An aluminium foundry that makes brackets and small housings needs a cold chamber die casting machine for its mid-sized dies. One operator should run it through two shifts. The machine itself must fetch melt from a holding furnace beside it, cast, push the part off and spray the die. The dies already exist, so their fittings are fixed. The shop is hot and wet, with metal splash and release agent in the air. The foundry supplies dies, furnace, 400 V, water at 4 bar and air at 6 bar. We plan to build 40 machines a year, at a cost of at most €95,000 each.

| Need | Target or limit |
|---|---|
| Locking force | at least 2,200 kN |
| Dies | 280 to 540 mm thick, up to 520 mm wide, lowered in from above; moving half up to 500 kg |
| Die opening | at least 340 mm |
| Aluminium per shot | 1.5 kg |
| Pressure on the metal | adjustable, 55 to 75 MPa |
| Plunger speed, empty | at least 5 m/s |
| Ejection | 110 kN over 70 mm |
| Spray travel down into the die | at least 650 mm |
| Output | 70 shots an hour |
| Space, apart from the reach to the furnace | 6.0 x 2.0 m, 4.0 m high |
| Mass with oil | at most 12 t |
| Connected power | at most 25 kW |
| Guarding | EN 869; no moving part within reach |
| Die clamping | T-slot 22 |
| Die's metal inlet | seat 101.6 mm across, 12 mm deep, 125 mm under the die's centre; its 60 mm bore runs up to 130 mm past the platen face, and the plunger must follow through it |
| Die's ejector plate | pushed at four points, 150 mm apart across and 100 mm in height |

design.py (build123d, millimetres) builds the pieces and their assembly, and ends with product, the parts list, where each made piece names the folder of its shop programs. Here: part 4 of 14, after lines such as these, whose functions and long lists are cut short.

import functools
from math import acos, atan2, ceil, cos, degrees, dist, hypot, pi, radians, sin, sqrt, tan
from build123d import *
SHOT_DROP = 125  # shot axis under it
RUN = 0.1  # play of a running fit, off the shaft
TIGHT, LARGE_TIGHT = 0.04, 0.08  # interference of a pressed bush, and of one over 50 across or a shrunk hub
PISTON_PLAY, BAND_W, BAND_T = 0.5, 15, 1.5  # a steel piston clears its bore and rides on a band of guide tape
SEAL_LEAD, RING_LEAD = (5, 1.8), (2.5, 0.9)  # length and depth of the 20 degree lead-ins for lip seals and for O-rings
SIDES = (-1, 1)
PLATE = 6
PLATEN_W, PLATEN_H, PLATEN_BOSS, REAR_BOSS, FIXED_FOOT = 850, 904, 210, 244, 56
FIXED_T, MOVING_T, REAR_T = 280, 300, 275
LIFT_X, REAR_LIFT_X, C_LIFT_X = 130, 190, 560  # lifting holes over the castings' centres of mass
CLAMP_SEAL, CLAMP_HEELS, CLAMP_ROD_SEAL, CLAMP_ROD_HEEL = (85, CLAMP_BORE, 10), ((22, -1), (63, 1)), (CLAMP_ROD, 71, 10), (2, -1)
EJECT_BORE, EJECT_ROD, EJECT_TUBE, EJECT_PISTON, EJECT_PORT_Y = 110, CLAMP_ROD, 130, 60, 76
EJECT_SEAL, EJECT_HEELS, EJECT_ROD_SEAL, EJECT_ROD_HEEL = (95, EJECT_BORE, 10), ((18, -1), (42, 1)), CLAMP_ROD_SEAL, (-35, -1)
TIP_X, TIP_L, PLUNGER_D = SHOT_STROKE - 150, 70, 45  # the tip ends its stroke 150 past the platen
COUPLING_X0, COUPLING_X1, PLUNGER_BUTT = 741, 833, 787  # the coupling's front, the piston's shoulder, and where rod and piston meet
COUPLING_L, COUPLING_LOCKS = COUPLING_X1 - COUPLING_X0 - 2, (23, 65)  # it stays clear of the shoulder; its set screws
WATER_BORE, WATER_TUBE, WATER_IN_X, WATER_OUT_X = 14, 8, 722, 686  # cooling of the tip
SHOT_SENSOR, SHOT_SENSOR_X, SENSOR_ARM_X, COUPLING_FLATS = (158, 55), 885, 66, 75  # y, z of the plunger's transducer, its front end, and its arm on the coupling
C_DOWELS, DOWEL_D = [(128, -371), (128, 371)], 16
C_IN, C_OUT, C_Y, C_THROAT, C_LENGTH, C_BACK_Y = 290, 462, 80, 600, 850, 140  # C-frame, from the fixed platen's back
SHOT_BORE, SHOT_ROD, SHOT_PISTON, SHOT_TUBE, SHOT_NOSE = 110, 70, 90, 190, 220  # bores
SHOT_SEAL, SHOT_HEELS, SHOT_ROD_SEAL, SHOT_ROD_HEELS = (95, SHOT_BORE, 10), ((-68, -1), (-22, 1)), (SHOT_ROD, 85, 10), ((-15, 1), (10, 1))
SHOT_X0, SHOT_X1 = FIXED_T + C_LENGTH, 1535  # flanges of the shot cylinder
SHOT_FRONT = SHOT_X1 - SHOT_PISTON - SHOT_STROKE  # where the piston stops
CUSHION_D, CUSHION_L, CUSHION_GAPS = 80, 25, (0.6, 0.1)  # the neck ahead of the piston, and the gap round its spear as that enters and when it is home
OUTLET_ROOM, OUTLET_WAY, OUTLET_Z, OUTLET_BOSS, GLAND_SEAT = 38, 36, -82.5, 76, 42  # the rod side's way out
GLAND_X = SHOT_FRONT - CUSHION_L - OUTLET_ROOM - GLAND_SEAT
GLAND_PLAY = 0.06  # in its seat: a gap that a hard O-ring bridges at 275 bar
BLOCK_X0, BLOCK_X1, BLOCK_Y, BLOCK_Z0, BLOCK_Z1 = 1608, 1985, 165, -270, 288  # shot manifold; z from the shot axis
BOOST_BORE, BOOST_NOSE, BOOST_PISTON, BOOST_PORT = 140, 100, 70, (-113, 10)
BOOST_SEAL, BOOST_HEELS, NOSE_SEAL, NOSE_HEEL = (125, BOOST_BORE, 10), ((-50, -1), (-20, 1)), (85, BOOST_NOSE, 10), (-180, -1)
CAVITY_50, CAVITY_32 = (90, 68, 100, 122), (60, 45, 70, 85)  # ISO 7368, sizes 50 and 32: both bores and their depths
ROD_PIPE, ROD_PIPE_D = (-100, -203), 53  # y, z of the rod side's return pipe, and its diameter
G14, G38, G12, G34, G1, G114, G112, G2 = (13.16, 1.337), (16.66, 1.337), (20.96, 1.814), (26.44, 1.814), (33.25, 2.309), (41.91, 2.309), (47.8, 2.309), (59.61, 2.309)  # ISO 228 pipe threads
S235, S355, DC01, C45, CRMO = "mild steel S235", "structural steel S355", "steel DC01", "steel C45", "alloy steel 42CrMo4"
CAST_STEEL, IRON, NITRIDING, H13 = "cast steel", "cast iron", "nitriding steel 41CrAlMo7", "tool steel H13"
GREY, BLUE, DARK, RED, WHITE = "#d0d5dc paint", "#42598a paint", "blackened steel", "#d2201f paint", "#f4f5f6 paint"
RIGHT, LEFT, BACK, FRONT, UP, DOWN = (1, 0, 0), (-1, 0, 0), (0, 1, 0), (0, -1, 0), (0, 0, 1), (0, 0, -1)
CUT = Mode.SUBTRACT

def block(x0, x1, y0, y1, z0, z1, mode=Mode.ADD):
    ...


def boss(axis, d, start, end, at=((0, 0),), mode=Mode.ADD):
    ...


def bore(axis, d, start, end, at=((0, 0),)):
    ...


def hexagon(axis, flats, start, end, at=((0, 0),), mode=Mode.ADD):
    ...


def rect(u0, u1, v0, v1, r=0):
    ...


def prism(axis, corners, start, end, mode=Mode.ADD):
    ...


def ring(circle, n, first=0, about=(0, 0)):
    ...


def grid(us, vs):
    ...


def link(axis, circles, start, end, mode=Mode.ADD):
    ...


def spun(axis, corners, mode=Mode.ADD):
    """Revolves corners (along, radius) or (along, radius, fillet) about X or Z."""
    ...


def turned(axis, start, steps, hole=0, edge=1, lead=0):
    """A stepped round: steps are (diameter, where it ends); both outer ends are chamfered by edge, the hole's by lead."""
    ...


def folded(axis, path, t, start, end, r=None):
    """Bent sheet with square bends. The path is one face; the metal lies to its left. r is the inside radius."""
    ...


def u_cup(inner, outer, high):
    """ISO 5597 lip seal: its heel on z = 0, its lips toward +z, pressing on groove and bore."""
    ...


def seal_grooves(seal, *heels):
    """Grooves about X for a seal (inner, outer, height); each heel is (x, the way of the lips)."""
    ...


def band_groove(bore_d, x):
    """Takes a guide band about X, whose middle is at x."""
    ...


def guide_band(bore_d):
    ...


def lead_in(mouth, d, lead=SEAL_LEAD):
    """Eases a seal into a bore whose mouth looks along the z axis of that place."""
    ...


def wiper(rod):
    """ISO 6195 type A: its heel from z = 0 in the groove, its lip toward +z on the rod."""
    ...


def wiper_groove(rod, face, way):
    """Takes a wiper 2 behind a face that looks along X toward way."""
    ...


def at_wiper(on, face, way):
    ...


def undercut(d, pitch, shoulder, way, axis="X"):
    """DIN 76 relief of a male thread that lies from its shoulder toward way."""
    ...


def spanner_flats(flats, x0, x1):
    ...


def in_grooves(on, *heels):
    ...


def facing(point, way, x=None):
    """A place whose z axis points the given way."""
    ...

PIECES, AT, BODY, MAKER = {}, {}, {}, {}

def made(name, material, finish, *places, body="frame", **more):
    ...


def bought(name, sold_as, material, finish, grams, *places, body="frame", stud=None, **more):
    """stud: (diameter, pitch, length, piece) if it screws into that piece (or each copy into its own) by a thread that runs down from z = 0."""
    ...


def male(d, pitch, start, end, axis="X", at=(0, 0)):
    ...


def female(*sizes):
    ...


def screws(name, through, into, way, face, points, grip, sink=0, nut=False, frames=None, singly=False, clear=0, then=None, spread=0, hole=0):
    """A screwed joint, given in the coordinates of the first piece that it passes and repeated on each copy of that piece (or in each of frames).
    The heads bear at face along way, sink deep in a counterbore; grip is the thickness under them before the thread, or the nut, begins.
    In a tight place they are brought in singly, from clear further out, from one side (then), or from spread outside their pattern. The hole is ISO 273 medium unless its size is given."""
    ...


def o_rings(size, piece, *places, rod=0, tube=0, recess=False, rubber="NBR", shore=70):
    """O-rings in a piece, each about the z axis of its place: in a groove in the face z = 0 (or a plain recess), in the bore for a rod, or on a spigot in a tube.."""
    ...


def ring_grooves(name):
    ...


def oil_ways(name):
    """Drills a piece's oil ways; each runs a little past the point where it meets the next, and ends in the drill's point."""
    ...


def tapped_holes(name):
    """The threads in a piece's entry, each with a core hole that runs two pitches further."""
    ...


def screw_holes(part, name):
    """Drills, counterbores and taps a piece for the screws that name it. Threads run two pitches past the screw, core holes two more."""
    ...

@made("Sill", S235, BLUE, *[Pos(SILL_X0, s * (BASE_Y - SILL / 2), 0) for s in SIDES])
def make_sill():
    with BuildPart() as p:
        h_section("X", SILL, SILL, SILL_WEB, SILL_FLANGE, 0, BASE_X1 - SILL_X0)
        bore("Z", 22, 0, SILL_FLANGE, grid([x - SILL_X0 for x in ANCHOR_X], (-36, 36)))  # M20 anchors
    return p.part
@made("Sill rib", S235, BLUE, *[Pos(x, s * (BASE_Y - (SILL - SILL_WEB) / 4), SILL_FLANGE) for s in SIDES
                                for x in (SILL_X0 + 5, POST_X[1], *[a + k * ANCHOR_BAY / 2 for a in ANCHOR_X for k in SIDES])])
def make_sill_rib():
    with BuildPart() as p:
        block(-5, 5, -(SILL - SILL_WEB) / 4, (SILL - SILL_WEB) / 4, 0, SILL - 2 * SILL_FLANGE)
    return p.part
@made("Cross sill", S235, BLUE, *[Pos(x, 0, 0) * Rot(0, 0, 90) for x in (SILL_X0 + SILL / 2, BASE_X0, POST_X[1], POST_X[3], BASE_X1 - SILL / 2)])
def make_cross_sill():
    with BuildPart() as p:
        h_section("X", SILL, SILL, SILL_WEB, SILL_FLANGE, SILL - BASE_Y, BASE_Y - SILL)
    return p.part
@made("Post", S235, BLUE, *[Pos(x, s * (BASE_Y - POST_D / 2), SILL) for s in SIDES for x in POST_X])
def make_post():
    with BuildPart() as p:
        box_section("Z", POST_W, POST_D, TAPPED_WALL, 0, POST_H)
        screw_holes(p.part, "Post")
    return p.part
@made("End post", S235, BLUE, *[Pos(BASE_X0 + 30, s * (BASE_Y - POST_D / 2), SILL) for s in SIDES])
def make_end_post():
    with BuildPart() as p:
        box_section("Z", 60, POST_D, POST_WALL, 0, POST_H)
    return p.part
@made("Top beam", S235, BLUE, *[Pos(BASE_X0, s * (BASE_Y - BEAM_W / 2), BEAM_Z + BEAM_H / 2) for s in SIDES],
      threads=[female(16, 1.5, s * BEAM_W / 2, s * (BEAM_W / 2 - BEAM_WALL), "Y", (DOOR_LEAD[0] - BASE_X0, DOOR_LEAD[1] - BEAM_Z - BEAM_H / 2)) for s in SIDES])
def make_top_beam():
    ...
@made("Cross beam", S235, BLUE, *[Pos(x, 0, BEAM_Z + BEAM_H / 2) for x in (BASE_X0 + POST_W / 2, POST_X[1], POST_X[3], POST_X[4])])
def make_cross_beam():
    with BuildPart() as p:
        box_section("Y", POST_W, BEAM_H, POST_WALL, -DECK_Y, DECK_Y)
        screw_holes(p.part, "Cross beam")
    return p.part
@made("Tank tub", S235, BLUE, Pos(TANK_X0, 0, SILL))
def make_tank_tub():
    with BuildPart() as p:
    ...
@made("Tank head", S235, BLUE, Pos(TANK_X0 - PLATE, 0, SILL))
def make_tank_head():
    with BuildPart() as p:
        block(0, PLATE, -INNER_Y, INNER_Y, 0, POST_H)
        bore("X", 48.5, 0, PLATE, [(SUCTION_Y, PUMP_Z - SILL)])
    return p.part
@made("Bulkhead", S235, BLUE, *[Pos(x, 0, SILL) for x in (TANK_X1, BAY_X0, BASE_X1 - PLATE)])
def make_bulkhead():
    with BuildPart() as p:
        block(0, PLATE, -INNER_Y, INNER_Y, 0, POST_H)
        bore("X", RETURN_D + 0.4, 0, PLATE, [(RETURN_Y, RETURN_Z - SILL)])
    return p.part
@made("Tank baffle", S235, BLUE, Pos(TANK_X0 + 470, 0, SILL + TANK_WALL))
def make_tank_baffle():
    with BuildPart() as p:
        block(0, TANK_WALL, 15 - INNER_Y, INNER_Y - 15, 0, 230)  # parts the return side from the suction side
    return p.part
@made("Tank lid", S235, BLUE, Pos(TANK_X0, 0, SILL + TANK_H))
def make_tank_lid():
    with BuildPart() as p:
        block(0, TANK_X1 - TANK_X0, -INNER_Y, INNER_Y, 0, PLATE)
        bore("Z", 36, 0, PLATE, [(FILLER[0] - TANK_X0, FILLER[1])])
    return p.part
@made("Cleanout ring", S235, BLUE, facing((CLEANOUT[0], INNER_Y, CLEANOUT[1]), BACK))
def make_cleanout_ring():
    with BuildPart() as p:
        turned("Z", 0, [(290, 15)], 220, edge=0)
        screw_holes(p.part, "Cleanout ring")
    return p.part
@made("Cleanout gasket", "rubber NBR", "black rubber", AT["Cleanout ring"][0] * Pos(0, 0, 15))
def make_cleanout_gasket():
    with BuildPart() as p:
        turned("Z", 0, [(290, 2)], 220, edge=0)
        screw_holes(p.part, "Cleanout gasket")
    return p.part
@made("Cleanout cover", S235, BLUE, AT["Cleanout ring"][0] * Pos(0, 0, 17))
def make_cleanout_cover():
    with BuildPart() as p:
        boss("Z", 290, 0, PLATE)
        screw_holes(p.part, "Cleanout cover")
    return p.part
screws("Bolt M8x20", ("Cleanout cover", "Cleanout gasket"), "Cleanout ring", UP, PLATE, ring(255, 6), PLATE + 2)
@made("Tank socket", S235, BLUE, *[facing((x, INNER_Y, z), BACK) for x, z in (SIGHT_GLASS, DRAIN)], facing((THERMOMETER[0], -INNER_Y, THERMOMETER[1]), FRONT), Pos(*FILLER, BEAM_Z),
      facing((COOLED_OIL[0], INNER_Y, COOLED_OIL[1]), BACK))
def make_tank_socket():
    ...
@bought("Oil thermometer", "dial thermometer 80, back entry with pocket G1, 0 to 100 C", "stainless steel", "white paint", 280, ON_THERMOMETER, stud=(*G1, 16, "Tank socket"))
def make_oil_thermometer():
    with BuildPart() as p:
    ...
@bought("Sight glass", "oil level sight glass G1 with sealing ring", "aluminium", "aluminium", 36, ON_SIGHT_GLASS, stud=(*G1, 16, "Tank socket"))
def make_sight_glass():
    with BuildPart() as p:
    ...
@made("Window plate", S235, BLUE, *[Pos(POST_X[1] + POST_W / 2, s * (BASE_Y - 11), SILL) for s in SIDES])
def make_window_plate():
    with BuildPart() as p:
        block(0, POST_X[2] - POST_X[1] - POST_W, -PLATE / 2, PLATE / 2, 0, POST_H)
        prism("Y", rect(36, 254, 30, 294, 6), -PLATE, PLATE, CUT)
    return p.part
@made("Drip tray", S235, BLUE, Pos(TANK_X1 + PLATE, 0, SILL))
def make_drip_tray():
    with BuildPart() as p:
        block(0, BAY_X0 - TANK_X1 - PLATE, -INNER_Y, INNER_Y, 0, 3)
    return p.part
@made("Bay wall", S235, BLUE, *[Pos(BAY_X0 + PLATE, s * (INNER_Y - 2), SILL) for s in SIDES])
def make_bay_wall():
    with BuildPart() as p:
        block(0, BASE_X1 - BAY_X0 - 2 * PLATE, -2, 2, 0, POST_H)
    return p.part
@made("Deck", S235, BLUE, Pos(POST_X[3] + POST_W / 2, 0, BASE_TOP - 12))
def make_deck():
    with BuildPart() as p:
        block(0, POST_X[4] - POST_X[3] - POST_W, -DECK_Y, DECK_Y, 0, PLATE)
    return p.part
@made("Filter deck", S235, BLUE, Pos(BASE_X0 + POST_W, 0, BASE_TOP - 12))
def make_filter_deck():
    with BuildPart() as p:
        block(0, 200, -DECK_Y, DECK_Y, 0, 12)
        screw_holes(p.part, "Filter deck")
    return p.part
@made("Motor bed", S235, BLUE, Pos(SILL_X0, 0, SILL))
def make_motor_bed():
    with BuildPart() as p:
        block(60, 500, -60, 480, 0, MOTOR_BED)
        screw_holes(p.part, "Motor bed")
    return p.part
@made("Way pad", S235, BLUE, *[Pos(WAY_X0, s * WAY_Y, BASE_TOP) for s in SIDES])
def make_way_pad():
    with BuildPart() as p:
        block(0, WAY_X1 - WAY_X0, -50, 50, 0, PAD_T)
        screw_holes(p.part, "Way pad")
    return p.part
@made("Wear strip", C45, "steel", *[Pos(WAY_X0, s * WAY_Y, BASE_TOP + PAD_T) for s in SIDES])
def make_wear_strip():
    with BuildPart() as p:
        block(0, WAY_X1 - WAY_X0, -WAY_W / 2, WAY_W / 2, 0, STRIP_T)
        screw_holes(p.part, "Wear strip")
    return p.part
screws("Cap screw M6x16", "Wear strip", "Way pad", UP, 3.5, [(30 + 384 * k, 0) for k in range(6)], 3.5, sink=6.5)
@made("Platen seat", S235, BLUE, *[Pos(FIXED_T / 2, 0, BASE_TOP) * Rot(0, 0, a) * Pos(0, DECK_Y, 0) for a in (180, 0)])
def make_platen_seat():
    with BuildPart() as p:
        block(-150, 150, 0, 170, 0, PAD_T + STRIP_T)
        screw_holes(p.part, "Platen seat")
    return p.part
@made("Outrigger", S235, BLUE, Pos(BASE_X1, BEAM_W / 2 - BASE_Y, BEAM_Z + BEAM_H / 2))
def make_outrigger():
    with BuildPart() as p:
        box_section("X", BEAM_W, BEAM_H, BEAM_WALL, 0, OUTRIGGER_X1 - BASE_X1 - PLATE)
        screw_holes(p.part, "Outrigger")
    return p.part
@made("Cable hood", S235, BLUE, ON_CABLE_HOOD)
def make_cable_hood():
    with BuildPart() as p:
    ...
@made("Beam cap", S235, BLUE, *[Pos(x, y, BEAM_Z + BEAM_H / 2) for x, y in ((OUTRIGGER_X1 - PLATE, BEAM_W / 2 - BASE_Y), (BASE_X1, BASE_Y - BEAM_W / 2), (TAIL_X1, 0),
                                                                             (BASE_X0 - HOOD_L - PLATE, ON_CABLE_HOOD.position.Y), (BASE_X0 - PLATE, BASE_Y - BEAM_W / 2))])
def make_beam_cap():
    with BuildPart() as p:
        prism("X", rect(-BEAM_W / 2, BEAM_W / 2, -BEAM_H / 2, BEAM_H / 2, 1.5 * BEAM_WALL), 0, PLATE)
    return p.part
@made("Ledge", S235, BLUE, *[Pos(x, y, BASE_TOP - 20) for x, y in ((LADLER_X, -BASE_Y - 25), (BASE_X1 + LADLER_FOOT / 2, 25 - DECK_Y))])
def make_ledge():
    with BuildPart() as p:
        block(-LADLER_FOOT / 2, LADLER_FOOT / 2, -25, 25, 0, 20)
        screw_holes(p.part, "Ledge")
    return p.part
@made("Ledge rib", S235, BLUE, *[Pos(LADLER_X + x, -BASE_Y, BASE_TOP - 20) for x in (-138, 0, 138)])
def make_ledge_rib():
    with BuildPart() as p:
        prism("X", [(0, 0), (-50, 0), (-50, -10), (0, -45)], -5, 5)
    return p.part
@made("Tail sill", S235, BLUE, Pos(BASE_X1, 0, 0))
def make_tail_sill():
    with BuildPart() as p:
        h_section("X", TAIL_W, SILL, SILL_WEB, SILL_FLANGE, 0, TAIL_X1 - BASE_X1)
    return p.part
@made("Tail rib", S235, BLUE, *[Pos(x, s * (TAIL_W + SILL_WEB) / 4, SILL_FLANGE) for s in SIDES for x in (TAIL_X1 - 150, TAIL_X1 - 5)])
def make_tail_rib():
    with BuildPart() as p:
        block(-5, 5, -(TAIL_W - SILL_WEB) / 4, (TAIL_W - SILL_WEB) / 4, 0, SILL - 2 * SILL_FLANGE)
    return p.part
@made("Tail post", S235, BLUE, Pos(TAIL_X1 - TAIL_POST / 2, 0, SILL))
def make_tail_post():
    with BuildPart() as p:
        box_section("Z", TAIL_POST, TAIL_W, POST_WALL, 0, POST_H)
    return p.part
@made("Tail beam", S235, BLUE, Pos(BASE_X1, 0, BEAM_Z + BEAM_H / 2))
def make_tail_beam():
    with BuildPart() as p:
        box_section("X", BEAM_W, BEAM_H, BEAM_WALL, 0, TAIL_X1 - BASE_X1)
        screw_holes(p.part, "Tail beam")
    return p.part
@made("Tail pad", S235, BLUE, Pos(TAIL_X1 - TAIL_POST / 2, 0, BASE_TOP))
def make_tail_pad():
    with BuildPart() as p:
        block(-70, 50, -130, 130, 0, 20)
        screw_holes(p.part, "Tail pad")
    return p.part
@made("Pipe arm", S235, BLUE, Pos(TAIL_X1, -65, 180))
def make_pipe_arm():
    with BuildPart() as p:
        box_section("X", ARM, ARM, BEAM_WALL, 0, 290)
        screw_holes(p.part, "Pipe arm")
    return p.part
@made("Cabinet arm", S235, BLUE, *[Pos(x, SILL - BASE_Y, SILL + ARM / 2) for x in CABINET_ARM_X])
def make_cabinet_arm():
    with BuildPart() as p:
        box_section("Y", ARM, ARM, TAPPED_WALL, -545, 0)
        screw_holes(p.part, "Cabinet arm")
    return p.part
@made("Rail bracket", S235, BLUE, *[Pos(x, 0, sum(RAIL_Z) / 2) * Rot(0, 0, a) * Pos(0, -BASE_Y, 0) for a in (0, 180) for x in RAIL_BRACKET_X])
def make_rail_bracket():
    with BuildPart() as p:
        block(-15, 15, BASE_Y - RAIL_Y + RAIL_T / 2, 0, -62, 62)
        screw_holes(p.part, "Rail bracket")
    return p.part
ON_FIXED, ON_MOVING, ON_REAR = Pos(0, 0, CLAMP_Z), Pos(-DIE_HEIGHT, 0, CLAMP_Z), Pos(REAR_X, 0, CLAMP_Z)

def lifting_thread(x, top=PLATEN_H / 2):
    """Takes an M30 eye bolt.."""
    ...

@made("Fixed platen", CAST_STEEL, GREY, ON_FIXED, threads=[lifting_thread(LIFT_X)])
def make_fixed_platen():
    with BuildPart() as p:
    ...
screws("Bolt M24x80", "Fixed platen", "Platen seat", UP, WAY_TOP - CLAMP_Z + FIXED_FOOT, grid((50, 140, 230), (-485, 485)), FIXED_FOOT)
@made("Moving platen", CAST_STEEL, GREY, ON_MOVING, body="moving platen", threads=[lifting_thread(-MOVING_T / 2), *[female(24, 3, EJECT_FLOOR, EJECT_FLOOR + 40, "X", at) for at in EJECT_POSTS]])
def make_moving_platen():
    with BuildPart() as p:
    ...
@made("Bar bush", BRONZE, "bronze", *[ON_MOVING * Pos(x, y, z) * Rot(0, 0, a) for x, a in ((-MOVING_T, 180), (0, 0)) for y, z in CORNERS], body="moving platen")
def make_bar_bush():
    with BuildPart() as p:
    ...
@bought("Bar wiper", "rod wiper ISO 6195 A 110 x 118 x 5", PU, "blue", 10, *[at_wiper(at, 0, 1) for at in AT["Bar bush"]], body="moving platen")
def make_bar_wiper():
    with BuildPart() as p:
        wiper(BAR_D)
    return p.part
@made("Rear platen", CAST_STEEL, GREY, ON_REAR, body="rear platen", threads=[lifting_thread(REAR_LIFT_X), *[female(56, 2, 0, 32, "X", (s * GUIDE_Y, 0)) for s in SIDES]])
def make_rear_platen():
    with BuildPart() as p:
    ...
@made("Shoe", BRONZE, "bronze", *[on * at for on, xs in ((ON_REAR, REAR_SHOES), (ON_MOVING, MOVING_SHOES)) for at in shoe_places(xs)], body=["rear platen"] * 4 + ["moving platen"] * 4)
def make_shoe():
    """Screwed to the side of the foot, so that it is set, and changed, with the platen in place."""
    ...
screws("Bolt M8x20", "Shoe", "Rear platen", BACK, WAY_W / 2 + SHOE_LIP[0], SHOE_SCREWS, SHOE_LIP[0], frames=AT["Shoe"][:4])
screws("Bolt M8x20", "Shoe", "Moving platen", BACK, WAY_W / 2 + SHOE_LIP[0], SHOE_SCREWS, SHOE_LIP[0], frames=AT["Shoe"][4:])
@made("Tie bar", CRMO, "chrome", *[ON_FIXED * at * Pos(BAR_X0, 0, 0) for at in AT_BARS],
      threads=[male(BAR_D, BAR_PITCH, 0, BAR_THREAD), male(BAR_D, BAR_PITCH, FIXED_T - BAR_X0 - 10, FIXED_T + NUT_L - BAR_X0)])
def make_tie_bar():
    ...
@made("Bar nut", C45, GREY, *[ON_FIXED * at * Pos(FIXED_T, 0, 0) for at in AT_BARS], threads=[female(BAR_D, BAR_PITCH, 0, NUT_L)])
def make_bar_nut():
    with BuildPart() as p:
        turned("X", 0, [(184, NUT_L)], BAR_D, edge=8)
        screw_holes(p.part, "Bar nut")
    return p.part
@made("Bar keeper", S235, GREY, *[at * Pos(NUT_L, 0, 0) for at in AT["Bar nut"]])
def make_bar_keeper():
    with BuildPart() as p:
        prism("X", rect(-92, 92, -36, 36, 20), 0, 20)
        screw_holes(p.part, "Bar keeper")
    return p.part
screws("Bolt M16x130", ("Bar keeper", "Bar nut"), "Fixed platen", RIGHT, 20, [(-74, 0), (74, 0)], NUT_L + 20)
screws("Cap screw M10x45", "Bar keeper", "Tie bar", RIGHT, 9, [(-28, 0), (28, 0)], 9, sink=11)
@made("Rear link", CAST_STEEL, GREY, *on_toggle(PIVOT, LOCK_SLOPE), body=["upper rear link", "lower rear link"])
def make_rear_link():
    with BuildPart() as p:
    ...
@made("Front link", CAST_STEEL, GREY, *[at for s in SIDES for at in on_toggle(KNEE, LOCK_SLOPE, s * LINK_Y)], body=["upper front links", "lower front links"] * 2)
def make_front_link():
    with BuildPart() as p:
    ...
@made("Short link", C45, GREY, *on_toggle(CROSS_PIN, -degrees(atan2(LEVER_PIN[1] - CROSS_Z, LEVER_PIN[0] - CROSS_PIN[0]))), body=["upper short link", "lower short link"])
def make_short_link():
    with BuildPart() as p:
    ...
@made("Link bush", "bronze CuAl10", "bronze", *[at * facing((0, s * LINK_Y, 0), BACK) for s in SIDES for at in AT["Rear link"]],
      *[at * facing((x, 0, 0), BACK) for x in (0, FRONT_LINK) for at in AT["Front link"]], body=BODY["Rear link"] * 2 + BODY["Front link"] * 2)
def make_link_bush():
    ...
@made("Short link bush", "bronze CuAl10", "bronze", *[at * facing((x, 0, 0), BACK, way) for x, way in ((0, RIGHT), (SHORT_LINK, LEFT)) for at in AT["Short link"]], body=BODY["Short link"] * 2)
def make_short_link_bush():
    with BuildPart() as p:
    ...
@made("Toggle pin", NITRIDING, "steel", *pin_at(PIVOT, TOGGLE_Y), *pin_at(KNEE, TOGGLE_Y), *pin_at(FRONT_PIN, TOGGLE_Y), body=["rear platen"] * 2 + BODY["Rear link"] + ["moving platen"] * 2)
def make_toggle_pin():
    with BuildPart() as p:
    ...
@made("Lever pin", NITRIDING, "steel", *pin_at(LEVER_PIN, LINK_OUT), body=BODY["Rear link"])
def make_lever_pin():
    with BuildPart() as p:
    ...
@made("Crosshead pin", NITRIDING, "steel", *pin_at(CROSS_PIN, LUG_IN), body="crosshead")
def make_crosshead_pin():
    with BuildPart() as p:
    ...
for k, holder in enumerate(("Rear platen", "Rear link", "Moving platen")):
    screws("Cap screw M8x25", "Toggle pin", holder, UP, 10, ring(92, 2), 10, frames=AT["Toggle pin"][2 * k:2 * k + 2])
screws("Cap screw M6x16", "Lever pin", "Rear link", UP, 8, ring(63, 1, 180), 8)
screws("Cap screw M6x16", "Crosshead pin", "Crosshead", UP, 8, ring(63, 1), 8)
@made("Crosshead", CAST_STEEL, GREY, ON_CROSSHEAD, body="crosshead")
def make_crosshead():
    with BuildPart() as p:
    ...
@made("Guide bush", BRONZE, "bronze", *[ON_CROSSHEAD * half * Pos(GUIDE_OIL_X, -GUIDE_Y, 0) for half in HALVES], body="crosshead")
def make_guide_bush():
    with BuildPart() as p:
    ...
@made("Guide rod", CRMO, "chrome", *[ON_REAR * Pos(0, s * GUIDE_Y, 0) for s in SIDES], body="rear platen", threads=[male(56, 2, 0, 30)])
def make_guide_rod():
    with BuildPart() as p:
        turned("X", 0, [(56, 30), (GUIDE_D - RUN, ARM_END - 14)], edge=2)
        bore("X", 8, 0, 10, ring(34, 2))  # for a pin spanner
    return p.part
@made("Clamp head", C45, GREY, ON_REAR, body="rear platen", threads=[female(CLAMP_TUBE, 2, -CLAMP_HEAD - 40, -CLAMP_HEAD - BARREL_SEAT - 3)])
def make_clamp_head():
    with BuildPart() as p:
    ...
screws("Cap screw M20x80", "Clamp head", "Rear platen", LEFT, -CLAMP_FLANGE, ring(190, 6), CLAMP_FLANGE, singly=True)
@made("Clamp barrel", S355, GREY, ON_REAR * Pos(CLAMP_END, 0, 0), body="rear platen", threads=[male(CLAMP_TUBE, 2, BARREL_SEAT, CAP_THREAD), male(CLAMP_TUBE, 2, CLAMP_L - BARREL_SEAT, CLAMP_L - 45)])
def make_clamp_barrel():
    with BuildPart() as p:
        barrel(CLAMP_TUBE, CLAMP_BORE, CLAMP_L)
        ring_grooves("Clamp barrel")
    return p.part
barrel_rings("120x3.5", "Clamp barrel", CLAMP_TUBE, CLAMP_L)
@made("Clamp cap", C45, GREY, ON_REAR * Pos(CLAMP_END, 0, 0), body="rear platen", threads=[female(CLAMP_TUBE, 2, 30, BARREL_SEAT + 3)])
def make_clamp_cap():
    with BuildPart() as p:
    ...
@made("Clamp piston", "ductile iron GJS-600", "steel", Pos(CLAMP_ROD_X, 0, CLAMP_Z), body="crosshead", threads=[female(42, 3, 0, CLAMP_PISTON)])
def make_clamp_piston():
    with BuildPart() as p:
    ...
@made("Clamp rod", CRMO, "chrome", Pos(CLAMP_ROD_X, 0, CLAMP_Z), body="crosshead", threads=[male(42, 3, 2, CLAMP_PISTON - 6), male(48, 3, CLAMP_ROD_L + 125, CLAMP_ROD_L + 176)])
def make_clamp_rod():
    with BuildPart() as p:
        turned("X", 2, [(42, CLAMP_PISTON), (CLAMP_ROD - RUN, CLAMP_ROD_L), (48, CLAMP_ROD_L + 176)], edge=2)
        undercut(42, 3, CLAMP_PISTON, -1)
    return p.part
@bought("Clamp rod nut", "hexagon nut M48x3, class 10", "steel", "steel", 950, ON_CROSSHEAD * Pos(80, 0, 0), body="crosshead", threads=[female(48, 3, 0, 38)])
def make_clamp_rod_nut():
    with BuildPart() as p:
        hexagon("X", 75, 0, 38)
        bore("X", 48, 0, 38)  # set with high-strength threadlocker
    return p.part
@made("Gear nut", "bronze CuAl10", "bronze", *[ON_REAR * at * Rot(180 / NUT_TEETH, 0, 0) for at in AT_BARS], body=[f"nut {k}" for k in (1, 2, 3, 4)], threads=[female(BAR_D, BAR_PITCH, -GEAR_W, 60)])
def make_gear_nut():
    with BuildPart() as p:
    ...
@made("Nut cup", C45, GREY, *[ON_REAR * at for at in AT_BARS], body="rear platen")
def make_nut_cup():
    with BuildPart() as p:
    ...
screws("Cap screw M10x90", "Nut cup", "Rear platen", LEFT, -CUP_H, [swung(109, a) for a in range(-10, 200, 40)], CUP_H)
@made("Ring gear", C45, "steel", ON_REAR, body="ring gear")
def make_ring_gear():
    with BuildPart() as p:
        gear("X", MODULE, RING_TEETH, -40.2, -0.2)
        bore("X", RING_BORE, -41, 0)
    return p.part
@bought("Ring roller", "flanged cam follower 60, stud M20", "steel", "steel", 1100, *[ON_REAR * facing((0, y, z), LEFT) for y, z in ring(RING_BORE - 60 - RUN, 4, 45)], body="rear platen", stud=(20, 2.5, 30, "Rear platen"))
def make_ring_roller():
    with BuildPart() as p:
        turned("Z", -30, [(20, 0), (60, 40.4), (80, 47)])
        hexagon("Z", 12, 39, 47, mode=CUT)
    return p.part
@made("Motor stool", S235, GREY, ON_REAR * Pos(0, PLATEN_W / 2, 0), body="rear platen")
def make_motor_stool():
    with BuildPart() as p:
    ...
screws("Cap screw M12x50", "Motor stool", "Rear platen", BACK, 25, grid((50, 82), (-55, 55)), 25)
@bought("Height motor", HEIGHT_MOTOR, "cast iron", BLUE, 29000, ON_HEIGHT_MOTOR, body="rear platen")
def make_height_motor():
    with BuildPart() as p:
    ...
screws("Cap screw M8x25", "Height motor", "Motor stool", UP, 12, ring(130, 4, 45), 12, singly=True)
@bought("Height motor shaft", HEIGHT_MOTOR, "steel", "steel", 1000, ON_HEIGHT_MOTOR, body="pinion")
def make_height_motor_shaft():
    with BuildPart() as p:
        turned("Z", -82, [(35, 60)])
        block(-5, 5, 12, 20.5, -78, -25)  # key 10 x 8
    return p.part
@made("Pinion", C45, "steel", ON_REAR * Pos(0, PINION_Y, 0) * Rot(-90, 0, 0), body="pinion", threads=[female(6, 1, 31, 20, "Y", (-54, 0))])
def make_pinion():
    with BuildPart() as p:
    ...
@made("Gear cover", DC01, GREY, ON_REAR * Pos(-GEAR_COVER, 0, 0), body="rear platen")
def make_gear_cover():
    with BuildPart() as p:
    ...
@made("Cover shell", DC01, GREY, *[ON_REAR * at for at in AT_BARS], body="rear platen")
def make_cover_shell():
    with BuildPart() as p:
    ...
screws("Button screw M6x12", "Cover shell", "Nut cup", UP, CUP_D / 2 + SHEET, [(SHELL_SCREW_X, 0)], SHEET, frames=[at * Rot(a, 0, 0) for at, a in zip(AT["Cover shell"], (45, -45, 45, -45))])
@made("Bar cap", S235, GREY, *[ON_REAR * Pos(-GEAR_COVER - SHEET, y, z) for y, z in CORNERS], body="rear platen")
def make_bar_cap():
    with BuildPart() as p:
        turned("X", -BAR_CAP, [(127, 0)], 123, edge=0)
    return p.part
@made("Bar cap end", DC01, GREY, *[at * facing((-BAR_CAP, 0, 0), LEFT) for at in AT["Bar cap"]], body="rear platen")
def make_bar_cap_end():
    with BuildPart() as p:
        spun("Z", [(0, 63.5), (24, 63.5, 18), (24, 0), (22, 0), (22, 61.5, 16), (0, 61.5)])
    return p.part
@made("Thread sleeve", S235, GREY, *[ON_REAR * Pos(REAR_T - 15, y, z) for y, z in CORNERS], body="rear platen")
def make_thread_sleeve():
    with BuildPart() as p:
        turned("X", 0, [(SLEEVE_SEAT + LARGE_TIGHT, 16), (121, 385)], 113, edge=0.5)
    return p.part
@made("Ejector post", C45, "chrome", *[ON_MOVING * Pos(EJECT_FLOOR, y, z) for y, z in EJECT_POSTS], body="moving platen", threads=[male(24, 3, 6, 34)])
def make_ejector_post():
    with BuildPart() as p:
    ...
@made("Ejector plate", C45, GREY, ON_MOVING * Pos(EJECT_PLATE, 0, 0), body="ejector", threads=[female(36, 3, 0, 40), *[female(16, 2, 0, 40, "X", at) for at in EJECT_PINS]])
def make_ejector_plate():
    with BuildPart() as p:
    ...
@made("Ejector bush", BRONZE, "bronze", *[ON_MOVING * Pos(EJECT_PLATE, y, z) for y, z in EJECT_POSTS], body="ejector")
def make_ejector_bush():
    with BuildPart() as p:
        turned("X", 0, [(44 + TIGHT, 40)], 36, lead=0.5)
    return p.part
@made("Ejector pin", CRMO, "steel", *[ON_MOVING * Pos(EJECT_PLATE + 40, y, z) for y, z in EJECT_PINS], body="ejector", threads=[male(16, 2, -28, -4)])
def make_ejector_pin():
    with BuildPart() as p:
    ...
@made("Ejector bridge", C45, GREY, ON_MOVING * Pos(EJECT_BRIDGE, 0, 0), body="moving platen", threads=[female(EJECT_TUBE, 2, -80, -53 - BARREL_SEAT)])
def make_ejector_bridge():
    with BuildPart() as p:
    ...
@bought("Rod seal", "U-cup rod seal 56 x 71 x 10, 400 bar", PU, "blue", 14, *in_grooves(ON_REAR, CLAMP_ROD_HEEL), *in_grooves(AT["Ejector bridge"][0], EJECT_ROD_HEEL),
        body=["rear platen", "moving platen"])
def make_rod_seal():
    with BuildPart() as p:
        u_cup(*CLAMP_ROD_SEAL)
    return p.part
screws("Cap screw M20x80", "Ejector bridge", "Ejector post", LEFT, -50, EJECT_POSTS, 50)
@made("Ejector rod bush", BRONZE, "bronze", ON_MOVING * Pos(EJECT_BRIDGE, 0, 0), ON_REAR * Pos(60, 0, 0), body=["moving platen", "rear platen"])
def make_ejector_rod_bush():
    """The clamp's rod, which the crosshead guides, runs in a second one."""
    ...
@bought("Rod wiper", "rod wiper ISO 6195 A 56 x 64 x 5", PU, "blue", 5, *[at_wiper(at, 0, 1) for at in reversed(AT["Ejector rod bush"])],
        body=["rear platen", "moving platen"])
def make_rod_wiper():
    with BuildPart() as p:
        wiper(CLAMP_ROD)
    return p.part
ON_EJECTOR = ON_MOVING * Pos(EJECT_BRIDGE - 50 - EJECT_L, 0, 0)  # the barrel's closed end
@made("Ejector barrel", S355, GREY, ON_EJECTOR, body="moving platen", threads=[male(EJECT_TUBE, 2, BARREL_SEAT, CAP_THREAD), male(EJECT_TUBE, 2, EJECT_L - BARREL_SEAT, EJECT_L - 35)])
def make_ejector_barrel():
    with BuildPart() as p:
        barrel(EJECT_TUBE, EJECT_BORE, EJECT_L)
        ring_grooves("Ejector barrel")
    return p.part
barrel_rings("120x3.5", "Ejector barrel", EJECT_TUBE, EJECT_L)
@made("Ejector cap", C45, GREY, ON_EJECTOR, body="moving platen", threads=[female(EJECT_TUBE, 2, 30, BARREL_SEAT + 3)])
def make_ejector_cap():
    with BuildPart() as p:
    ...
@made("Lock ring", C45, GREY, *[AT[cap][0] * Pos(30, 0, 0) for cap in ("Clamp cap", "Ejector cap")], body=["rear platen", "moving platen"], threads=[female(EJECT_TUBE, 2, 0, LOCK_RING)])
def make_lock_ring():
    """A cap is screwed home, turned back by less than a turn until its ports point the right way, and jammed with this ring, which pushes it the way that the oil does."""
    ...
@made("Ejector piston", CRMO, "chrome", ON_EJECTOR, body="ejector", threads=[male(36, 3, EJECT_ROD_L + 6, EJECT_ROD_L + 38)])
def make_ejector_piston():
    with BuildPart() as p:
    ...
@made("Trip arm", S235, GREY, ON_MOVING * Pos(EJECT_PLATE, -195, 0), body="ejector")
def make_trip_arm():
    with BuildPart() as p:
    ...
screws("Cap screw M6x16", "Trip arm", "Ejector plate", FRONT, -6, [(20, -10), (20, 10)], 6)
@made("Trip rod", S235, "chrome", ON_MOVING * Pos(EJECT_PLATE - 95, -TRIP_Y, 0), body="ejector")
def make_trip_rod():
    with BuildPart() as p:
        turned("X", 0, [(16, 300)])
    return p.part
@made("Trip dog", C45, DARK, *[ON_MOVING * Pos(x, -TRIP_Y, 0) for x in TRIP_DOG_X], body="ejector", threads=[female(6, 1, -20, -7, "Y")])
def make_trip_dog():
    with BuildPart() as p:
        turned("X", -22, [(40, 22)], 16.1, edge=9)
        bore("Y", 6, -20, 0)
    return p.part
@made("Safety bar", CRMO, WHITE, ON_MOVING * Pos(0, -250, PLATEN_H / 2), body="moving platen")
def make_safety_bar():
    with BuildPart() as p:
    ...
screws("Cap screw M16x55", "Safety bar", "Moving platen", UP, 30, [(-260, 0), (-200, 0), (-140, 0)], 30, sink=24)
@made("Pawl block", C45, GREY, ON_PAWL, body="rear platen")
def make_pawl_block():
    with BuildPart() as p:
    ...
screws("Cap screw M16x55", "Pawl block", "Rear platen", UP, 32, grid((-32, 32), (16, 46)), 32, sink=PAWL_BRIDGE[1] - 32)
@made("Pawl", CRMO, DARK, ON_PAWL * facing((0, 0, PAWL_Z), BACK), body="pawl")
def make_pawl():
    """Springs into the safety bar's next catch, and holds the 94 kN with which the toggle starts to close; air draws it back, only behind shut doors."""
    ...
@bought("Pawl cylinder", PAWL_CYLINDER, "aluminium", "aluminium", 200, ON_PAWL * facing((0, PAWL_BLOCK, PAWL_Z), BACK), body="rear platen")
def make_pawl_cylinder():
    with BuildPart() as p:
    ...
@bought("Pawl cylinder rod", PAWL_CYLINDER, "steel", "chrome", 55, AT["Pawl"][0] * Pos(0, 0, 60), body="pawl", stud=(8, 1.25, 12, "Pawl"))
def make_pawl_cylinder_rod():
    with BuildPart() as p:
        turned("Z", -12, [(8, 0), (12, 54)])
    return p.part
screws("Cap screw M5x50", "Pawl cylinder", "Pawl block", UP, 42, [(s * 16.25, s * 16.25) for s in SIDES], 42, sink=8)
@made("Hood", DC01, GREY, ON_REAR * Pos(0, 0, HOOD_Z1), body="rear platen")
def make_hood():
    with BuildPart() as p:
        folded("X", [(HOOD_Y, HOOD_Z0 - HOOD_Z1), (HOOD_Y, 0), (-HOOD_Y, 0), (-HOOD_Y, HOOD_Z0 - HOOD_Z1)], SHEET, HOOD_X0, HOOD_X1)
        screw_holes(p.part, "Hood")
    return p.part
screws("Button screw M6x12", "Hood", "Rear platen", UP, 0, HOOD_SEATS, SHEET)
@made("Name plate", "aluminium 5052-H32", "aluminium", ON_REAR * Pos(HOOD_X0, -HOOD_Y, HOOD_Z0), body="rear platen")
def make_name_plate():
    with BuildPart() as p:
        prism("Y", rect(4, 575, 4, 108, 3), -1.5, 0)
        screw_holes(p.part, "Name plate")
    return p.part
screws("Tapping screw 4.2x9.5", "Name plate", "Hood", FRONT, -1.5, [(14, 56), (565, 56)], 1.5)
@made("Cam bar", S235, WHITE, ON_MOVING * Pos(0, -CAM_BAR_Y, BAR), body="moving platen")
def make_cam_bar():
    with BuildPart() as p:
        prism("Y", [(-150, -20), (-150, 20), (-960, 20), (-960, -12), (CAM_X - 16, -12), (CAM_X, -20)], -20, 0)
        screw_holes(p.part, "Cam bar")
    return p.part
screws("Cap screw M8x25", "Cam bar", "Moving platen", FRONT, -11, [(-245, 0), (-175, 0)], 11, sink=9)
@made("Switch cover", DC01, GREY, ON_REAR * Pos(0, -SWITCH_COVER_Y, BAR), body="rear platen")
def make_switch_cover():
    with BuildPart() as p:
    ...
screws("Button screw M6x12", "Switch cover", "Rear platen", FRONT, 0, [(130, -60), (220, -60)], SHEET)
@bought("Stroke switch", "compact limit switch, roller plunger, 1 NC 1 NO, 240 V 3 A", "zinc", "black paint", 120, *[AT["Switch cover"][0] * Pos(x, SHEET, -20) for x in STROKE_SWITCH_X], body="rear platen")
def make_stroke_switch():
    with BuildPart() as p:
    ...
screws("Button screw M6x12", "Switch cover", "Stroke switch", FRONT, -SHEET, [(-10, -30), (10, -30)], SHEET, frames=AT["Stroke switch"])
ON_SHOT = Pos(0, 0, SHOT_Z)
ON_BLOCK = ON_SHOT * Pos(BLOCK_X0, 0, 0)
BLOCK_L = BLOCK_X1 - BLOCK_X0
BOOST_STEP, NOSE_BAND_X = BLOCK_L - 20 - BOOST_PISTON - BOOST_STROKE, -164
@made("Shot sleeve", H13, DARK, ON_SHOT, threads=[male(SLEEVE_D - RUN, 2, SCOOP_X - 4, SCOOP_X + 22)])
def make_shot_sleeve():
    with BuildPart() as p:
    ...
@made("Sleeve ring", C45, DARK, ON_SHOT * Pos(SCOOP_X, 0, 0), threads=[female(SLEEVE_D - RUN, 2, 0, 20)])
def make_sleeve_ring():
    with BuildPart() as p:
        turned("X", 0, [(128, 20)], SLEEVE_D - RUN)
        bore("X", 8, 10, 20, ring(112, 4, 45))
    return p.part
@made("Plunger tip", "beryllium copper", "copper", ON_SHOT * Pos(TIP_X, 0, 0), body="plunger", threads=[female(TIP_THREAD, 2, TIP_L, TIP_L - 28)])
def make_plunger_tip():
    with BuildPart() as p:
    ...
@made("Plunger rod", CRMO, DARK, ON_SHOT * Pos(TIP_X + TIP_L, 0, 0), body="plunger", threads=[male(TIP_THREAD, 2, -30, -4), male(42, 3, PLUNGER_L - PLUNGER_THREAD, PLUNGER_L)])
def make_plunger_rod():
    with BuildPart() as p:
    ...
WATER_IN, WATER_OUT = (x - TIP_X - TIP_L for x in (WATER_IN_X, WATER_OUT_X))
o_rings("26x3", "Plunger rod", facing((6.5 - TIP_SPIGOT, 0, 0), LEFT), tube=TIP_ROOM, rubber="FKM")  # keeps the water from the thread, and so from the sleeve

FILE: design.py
@made("Water tube", "stainless steel 304", "steel", *AT["Plunger rod"], body="plunger")
def make_water_tube():
    with BuildPart() as p:
        turned("X", 22 - TIP_L, [(WATER_TUBE, WATER_IN - 8)], WATER_TUBE - 2, edge=0)
    return p.part


@bought("Water fitting", "push-in fitting G1/4 for 10 mm hose", "brass", "chrome", 24, *[AT["Plunger rod"][0] * facing((x, 20.5, 0), BACK) for x in (WATER_OUT, WATER_IN)], body="plunger", stud=(*G14, 11, "Plunger rod"))
def make_water_fitting():
    with BuildPart() as p:
        turned("Z", -11, [(G14[0], 0), (16, 22)], 7, edge=0.5)
        hexagon("Z", 17, 0, 8)
        bore("Z", 7, 0, 8)
    return p.part


@made("Plunger coupling", CRMO, DARK, ON_SHOT * Pos(COUPLING_X0, 0, 0) * Rot(degrees(atan2(SHOT_SENSOR[1], SHOT_SENSOR[0])), 0, 0), body="plunger",
      threads=[female(42, 3, 0, COUPLING_L), *[female(6, 1, 41, 20, "Z", (x, 0)) for x in COUPLING_LOCKS]])
def make_plunger_coupling():
    """Rod and piston are screwed hard against each other in it: their end faces pass the shot's 260 kN at 230 MPa, and its threads only pull the rod back. A set screw locks each."""
    with BuildPart() as p:
        turned("X", 0, [(82, COUPLING_L)], 42, edge=4)
        spanner_flats(COUPLING_FLATS, 20, SENSOR_ARM_X + 1)
        bore("Z", 6, 0, 41, grid(COUPLING_LOCKS, [0]))
        screw_holes(p.part, "Plunger coupling")
    return p.part


@made("Shot piston", CRMO, "chrome", ON_SHOT * Pos(COUPLING_X1, 0, 0), body="plunger", threads=[male(42, 3, PLUNGER_BUTT - COUPLING_X1, -6)])
def make_shot_piston():
    """Its tapered spear shuts the rod side's way out at the end of the stroke; the trapped oil stops a dry shot of 6 m/s at about 350 bar."""
    with BuildPart() as p:
        back = SHOT_X1 - COUPLING_X1
        face = back - SHOT_PISTON
        turned("X", PLUNGER_BUTT - COUPLING_X1, [(42, 0), (SHOT_ROD - RUN, face), (SHOT_BORE - PISTON_PLAY, back)], edge=2)
        spun("X", [(face - CUSHION_L, 0), (face - CUSHION_L, CUSHION_D / 2 - CUSHION_GAPS[0]), (face, CUSHION_D / 2 - CUSHION_GAPS[1]), (face, 0)])
        seal_grooves(SHOT_SEAL, *[(back + x, way) for x, way in SHOT_HEELS])
        band_groove(SHOT_BORE, back - SHOT_PISTON / 2)
        undercut(42, 3, 0, -1)
        spanner_flats(65, 8, 28)
    return p.part


@bought("Piston band", "guide band of bronze-filled PTFE tape 15 x 1.5, scarf cut for a 110 bore", "PTFE", "#6b4a32 plastic", 23, ON_SHOT * Pos(SHOT_X1 - SHOT_PISTON / 2, 0, 0),
        ON_EJECTOR * Pos(EJECT_PISTON / 2, 0, 0), body=["plunger", "ejector"], flexible=True)
def make_piston_band():
    with BuildPart() as p:
        guide_band(SHOT_BORE)
    return p.part


@bought("Large piston seal", "PTFE-faced piston seal 95 x 110 x 10, 400 bar, 10 m/s", "rubber FKM", "black rubber", 32, *in_grooves(ON_SHOT * Pos(SHOT_X1, 0, 0), *SHOT_HEELS),
        *in_grooves(ON_EJECTOR, *EJECT_HEELS), body=["plunger"] * 2 + ["ejector"] * 2)
def make_large_piston_seal():
    with BuildPart() as p:
        u_cup(*SHOT_SEAL)
    return p.part


def c_frame_casting():
    half = [(0, C_Y), (C_THROAT - 90, C_Y), (C_THROAT, C_BACK_Y), (C_LENGTH, C_BACK_Y)]
    prism("Z", half + [(x, -y) for x, y in reversed(half)], -C_OUT, C_OUT)
    prism("Y", [(-1, -C_IN), (C_THROAT, -C_IN, 25), (C_THROAT, C_IN, 25), (-1, C_IN)], -C_BACK_Y, C_BACK_Y, CUT)
    for y, z in grid((-C_Y, C_Y), (-C_IN, C_IN)):
        prism("X", ring(50, 4, 0, (y, z)), 0, C_THROAT - 90, CUT)  # the ladle's forearm passes this bevel
    for s in SIDES:
        prism("X", rect(-170, 170, s * C_IN, s * PLATEN_H / 2, 40), 0, 45)  # feet
    prism("X", rect(-95, 95, 60, 410, 35), C_THROAT + 55, C_LENGTH, CUT)  # cored from behind


@made("C-frame", CAST_STEEL, GREY, ON_FIXED * Pos(FIXED_T, 0, 0), threads=[lifting_thread(C_LIFT_X, C_OUT)])
def make_c_frame():
    with BuildPart() as p:
        c_frame_casting()
        bore("X", SHOT_NOSE, C_THROAT, C_LENGTH, [(0, -SHOT_DROP)])
        bore("X", DOWEL_D, 0, 45, C_DOWELS)
        tapped_holes("C-frame")
        screw_holes(p.part, "C-frame")
    return p.part


@bought("Frame dowel", "hardened dowel pin ISO 8735 16 m6 x 70, with pulling thread", "steel", "steel", 100, *[ON_FIXED * facing((FIXED_T, y, z), RIGHT) for y, z in C_DOWELS])
def make_frame_dowel():
    """Two of them keep the shot cylinder on the sleeve's axis. Their holes are reamed through foot and platen once the C-frame is aligned and bolted."""
    with BuildPart() as p:
        turned("Z", -25, [(DOWEL_D + TIGHT / 2, 45)])
        bore("Z", 8, 30, 45)
    return p.part


TRANSDUCER = "absolute linear position transducer with ball-jointed push rod and driver angle, 400 stroke, 10 m/s, 24 V, 0 to 10 V"


@bought("Shot sensor", TRANSDUCER, "aluminium", "aluminium", 900, ON_SHOT * Pos(SHOT_SENSOR_X, *SHOT_SENSOR))
def make_shot_sensor():
    """Tells the controller that the plunger is back, where the fast shot begins."""
    with BuildPart() as p:
        half = SHOT_SENSOR[0] - C_BACK_Y
        prism("X", rect(-half, half, -half, half, 4), 0, 480)
        for x in (30, 160):
            block(x - 10, x + 10, -half, 4 - half, 0, half + 18)
        bore("X", 10 + RUN, 0, 440)
        screw_holes(p.part, "Shot sensor")
    return p.part


@bought("Shot sensor rod", TRANSDUCER, "stainless steel", "steel", 330, AT["Plunger coupling"][0] * Pos(SENSOR_ARM_X, COUPLING_FLATS / 2, 0), body="plunger")
def make_shot_sensor_rod():
    with BuildPart() as p:
        reach = hypot(*SHOT_SENSOR) - COUPLING_FLATS / 2
        folded("Z", [(-45, 0), (0, 0), (0, reach + 12)], PLATE, -15, 15)
        boss("X", 14, 0, 24, [(reach, 0)])
        boss("X", 10, 24, SHOT_SENSOR_X - COUPLING_X0 - SENSOR_ARM_X + 425, [(reach, 0)])
        screw_holes(p.part, "Shot sensor rod")
    return p.part


screws("Cap screw M6x16", "Shot sensor rod", "Plunger coupling", BACK, PLATE, [(-35, -7), (-24, 7)], PLATE)
screws("Button screw M6x12", "Shot sensor", "C-frame", BACK, C_BACK_Y - SHOT_SENSOR[0] + 4, [(30, 28), (160, 28)], 4)
screws("Bolt M24x80", "C-frame", "Fixed platen", RIGHT, 45, grid((-128, 128), (-412, -330, 330, 412)), 45)


SHOT_L, SHOT_NOSE_X = SHOT_X1 - SHOT_X0, GLAND_X - SHOT_X0
NECK_X = SHOT_FRONT - CUSHION_L - SHOT_X0


def shot_cylinder_casting():
    turned("X", SHOT_NOSE_X, [(SHOT_NOSE - RUN, 0), (SHOT_TUBE, SHOT_L)], edge=0)
    prism("X", rect(-C_BACK_Y, C_BACK_Y, -250, 140, 25), 0, 60)  # front flange, with the rod side's port
    prism("X", rect(-C_BACK_Y, -60, -250, -160, 25), 60, OUTLET_BOSS)
    boss("X", 280, SHOT_L - 40, SHOT_L)


def outlet_room():
    """Cast into the shot cylinder's nose, between the gland and the cushion's neck.."""
    link("X", [(0, 0, SHOT_BORE / 2 + 3), (0, OUTLET_Z + 4, 22)], NECK_X - OUTLET_ROOM, NECK_X, CUT)


@made("Shot cylinder", CRMO, GREY, ON_SHOT * Pos(SHOT_X0, 0, 0))
def make_shot_cylinder():
    with BuildPart() as p:
        shot_cylinder_casting()
        bore("X", CUSHION_D, SHOT_NOSE_X, SHOT_L)
        bore("X", SHOT_BORE, SHOT_NOSE_X, NECK_X - OUTLET_ROOM)
        bore("X", SHOT_BORE, NECK_X + CUSHION_L, SHOT_L)
        outlet_room()
        lead_in(facing((SHOT_L, 0, 0), RIGHT), SHOT_BORE)
        lead_in(facing((SHOT_NOSE_X, 0, 0), LEFT), SHOT_BORE, RING_LEAD)
        bore("X", ROD_PIPE_D, OUTLET_BOSS - 18, OUTLET_BOSS, [ROD_PIPE])
        link("X", [(50, 0, 4), (65, 0, 4)], SHOT_NOSE_X, SHOT_NOSE_X + 7, CUT)  # leak oil from the gland
        oil_ways("Shot cylinder")
        screw_holes(p.part, "Shot cylinder")
    return p.part


screws("Cap screw M24x110", "Shot cylinder", "C-frame", RIGHT, 60, grid((-105, 105), (-105, 105)), 60, singly=True)
screws("Cap screw M20x80", "Shot cylinder", "Shot head", LEFT, SHOT_X1 - SHOT_X0 - 40, ring(238, 10, 0), 40, singly=True)


@made("Shot gland", "bronze CuAl10", "bronze", ON_SHOT * Pos(GLAND_X, 0, 0))
def make_shot_gland():
    with BuildPart() as p:
        turned("X", -25, [(148, 0), (SHOT_BORE - GLAND_PLAY, GLAND_SEAT), (88, 60)], SHOT_ROD)
        bore("Y", 4, 0, SHOT_BORE / 2, [(3, 0)])  # drains the room between the seals
        seal_grooves(SHOT_ROD_SEAL, *SHOT_ROD_HEELS)
        wiper_groove(SHOT_ROD, -25, -1)
        ring_grooves("Shot gland")
        screw_holes(p.part, "Shot gland")
    return p.part


o_rings("104x3.5", "Shot gland", facing((32, 0, 0), RIGHT), tube=SHOT_BORE, shore=90)


@bought("Shot rod wiper", "rod wiper ISO 6195 A 70 x 78 x 5", "rubber FKM", "black rubber", 9, at_wiper(AT["Shot gland"][0], -25, -1))
def make_shot_rod_wiper():
    with BuildPart() as p:
        wiper(SHOT_ROD)
    return p.part


@bought("Shot rod seal", "PTFE-faced rod seal 70 x 85 x 10, 400 bar, 10 m/s", "rubber FKM", "black rubber", 24, *in_grooves(AT["Shot gland"][0], *SHOT_ROD_HEELS))
def make_shot_rod_seal():
    with BuildPart() as p:
        u_cup(*SHOT_ROD_SEAL)
    return p.part


screws("Cap screw M10x45", "Shot gland", "Shot cylinder", LEFT, -25, ring(130, 8, 22.5), 25)


@made("Shot head", C45, GREY, ON_SHOT * Pos(SHOT_X1, 0, 0))
def make_shot_head():
    with BuildPart() as p:
        prism("X", rect(-BLOCK_Y, BLOCK_Y, -258, 186, 6), 0, BLOCK_X0 - SHOT_X1)
        bore("X", 90, 0, BLOCK_X0 - SHOT_X1)  # the piston stops on this step
        bore("X", ROD_PIPE_D, 0, 25, [ROD_PIPE])
        bore("X", 38, 0, BLOCK_X0 - SHOT_X1, [ROD_PIPE])
        oil_ways("Shot head")
        ring_grooves("Shot head")
        screw_holes(p.part, "Shot head")
    return p.part


o_rings("120x3.5", "Shot head", facing((0, 0, 0), LEFT), facing((BLOCK_X0 - SHOT_X1, 0, 0), RIGHT))
o_rings("47x3.5", "Shot head", facing((BLOCK_X0 - SHOT_X1, *ROD_PIPE), RIGHT))
screws("Cap screw M24x110", "Shot head", "Shot manifold", LEFT, 0, grid((-130, 130), (-125, 140)), BLOCK_X0 - SHOT_X1, singly=True)
ROD_PIPE_L = SHOT_L - OUTLET_BOSS + 18 + 25  # with its two sockets


@made("Rod side pipe", S355, GREY, ON_SHOT * Pos(SHOT_X0 + OUTLET_BOSS - 18, *ROD_PIPE))
def make_rod_side_pipe():
    with BuildPart() as p:
        turned("X", 0, [(ROD_PIPE_D - RUN, ROD_PIPE_L)], 36)
        ring_grooves("Rod side pipe")
    return p.part


o_rings("47x3.5", "Rod side pipe", facing((8, 0, 0), LEFT), facing((ROD_PIPE_L - 8, 0, 0), RIGHT), tube=ROD_PIPE_D)


@made("Shot manifold", C45, GREY, ON_BLOCK)
def make_shot_manifold():
    with BuildPart() as p:
        block(0, BLOCK_L, -BLOCK_Y, BLOCK_Y, BLOCK_Z0, BLOCK_Z1)
        chamfer(p.edges().filter_by(Axis.Z), 4)
        bore("X", BOOST_NOSE, 0, BLOCK_L)  # intensifier
        bore("X", BOOST_BORE, BOOST_STEP, BLOCK_L)
        lead_in(facing((BLOCK_L, 0, 0), RIGHT), BOOST_BORE)
        lead_in(facing((BOOST_STEP, 0, 0), RIGHT), BOOST_NOSE)
        for valve, (wide, narrow, step, floor) in (("Shot", CAVITY_50), ("Outlet", CAVITY_50), ("Boost", CAVITY_32)):
            mouth = ON_BLOCK.inverse() * AT[f"{valve} cartridge"][0]
            with Locations(mouth):
                for d, depth in ((wide, step), (narrow, floor)):
                    Cylinder(d / 2, depth, align=(Align.CENTER, Align.CENTER, Align.MAX), mode=CUT)
            lead_in(mouth, wide, RING_LEAD)
            lead_in(mouth * Pos(0, 0, -step), narrow, RING_LEAD)
        oil_ways("Shot manifold")
        ring_grooves("Shot manifold")
        screw_holes(p.part, "Shot manifold")
    return p.part


@made("Intensifier piston", CRMO, "chrome", ON_SHOT * Pos(BLOCK_X1 - 20, 0, 0), body="intensifier")
def make_intensifier_piston():
    with BuildPart() as p:
        turned("X", -205, [(BOOST_NOSE - PISTON_PLAY, -BOOST_PISTON), (BOOST_BORE - PISTON_PLAY, 0)], edge=2)
        seal_grooves(BOOST_SEAL, *BOOST_HEELS)
        seal_grooves(NOSE_SEAL, NOSE_HEEL)
        band_groove(BOOST_BORE, -BOOST_PISTON / 2)
        band_groove(BOOST_NOSE, NOSE_BAND_X)
    return p.part


@bought("Intensifier band", "guide band of bronze-filled PTFE tape 15 x 1.5, scarf cut for a 140 bore", "PTFE", "#6b4a32 plastic", 29,
        AT["Intensifier piston"][0] * Pos(-BOOST_PISTON / 2, 0, 0), body="intensifier", flexible=True)
def make_intensifier_band():
    with BuildPart() as p:
        guide_band(BOOST_BORE)
    return p.part


@bought("Nose band", "guide band of bronze-filled PTFE tape 15 x 1.5, scarf cut for a 100 bore", "PTFE", "#6b4a32 plastic", 21,
        AT["Intensifier piston"][0] * Pos(NOSE_BAND_X, 0, 0), body="intensifier", flexible=True)
def make_nose_band():
    with BuildPart() as p:
        guide_band(BOOST_NOSE)
    return p.part


@bought("Intensifier seal", "PTFE-faced piston seal 125 x 140 x 10, 400 bar, 10 m/s", "rubber FKM", "black rubber", 42, *in_grooves(AT["Intensifier piston"][0], *BOOST_HEELS), body="intensifier")
def make_intensifier_seal():
    with BuildPart() as p:
        u_cup(*BOOST_SEAL)
    return p.part


@bought("Small piston seal", "PTFE-faced piston seal 85 x 100 x 10, 400 bar, 10 m/s", "rubber FKM", "black rubber", 29, *in_grooves(AT["Clamp piston"][0], *CLAMP_HEELS),
        *in_grooves(AT["Intensifier piston"][0], NOSE_HEEL), body=["crosshead"] * 2 + ["intensifier"])
def make_small_piston_seal():
    with BuildPart() as p:
        u_cup(*NOSE_SEAL)
    return p.part


ON_END_CAP = ON_SHOT * Pos(BLOCK_X1, 0, 0)
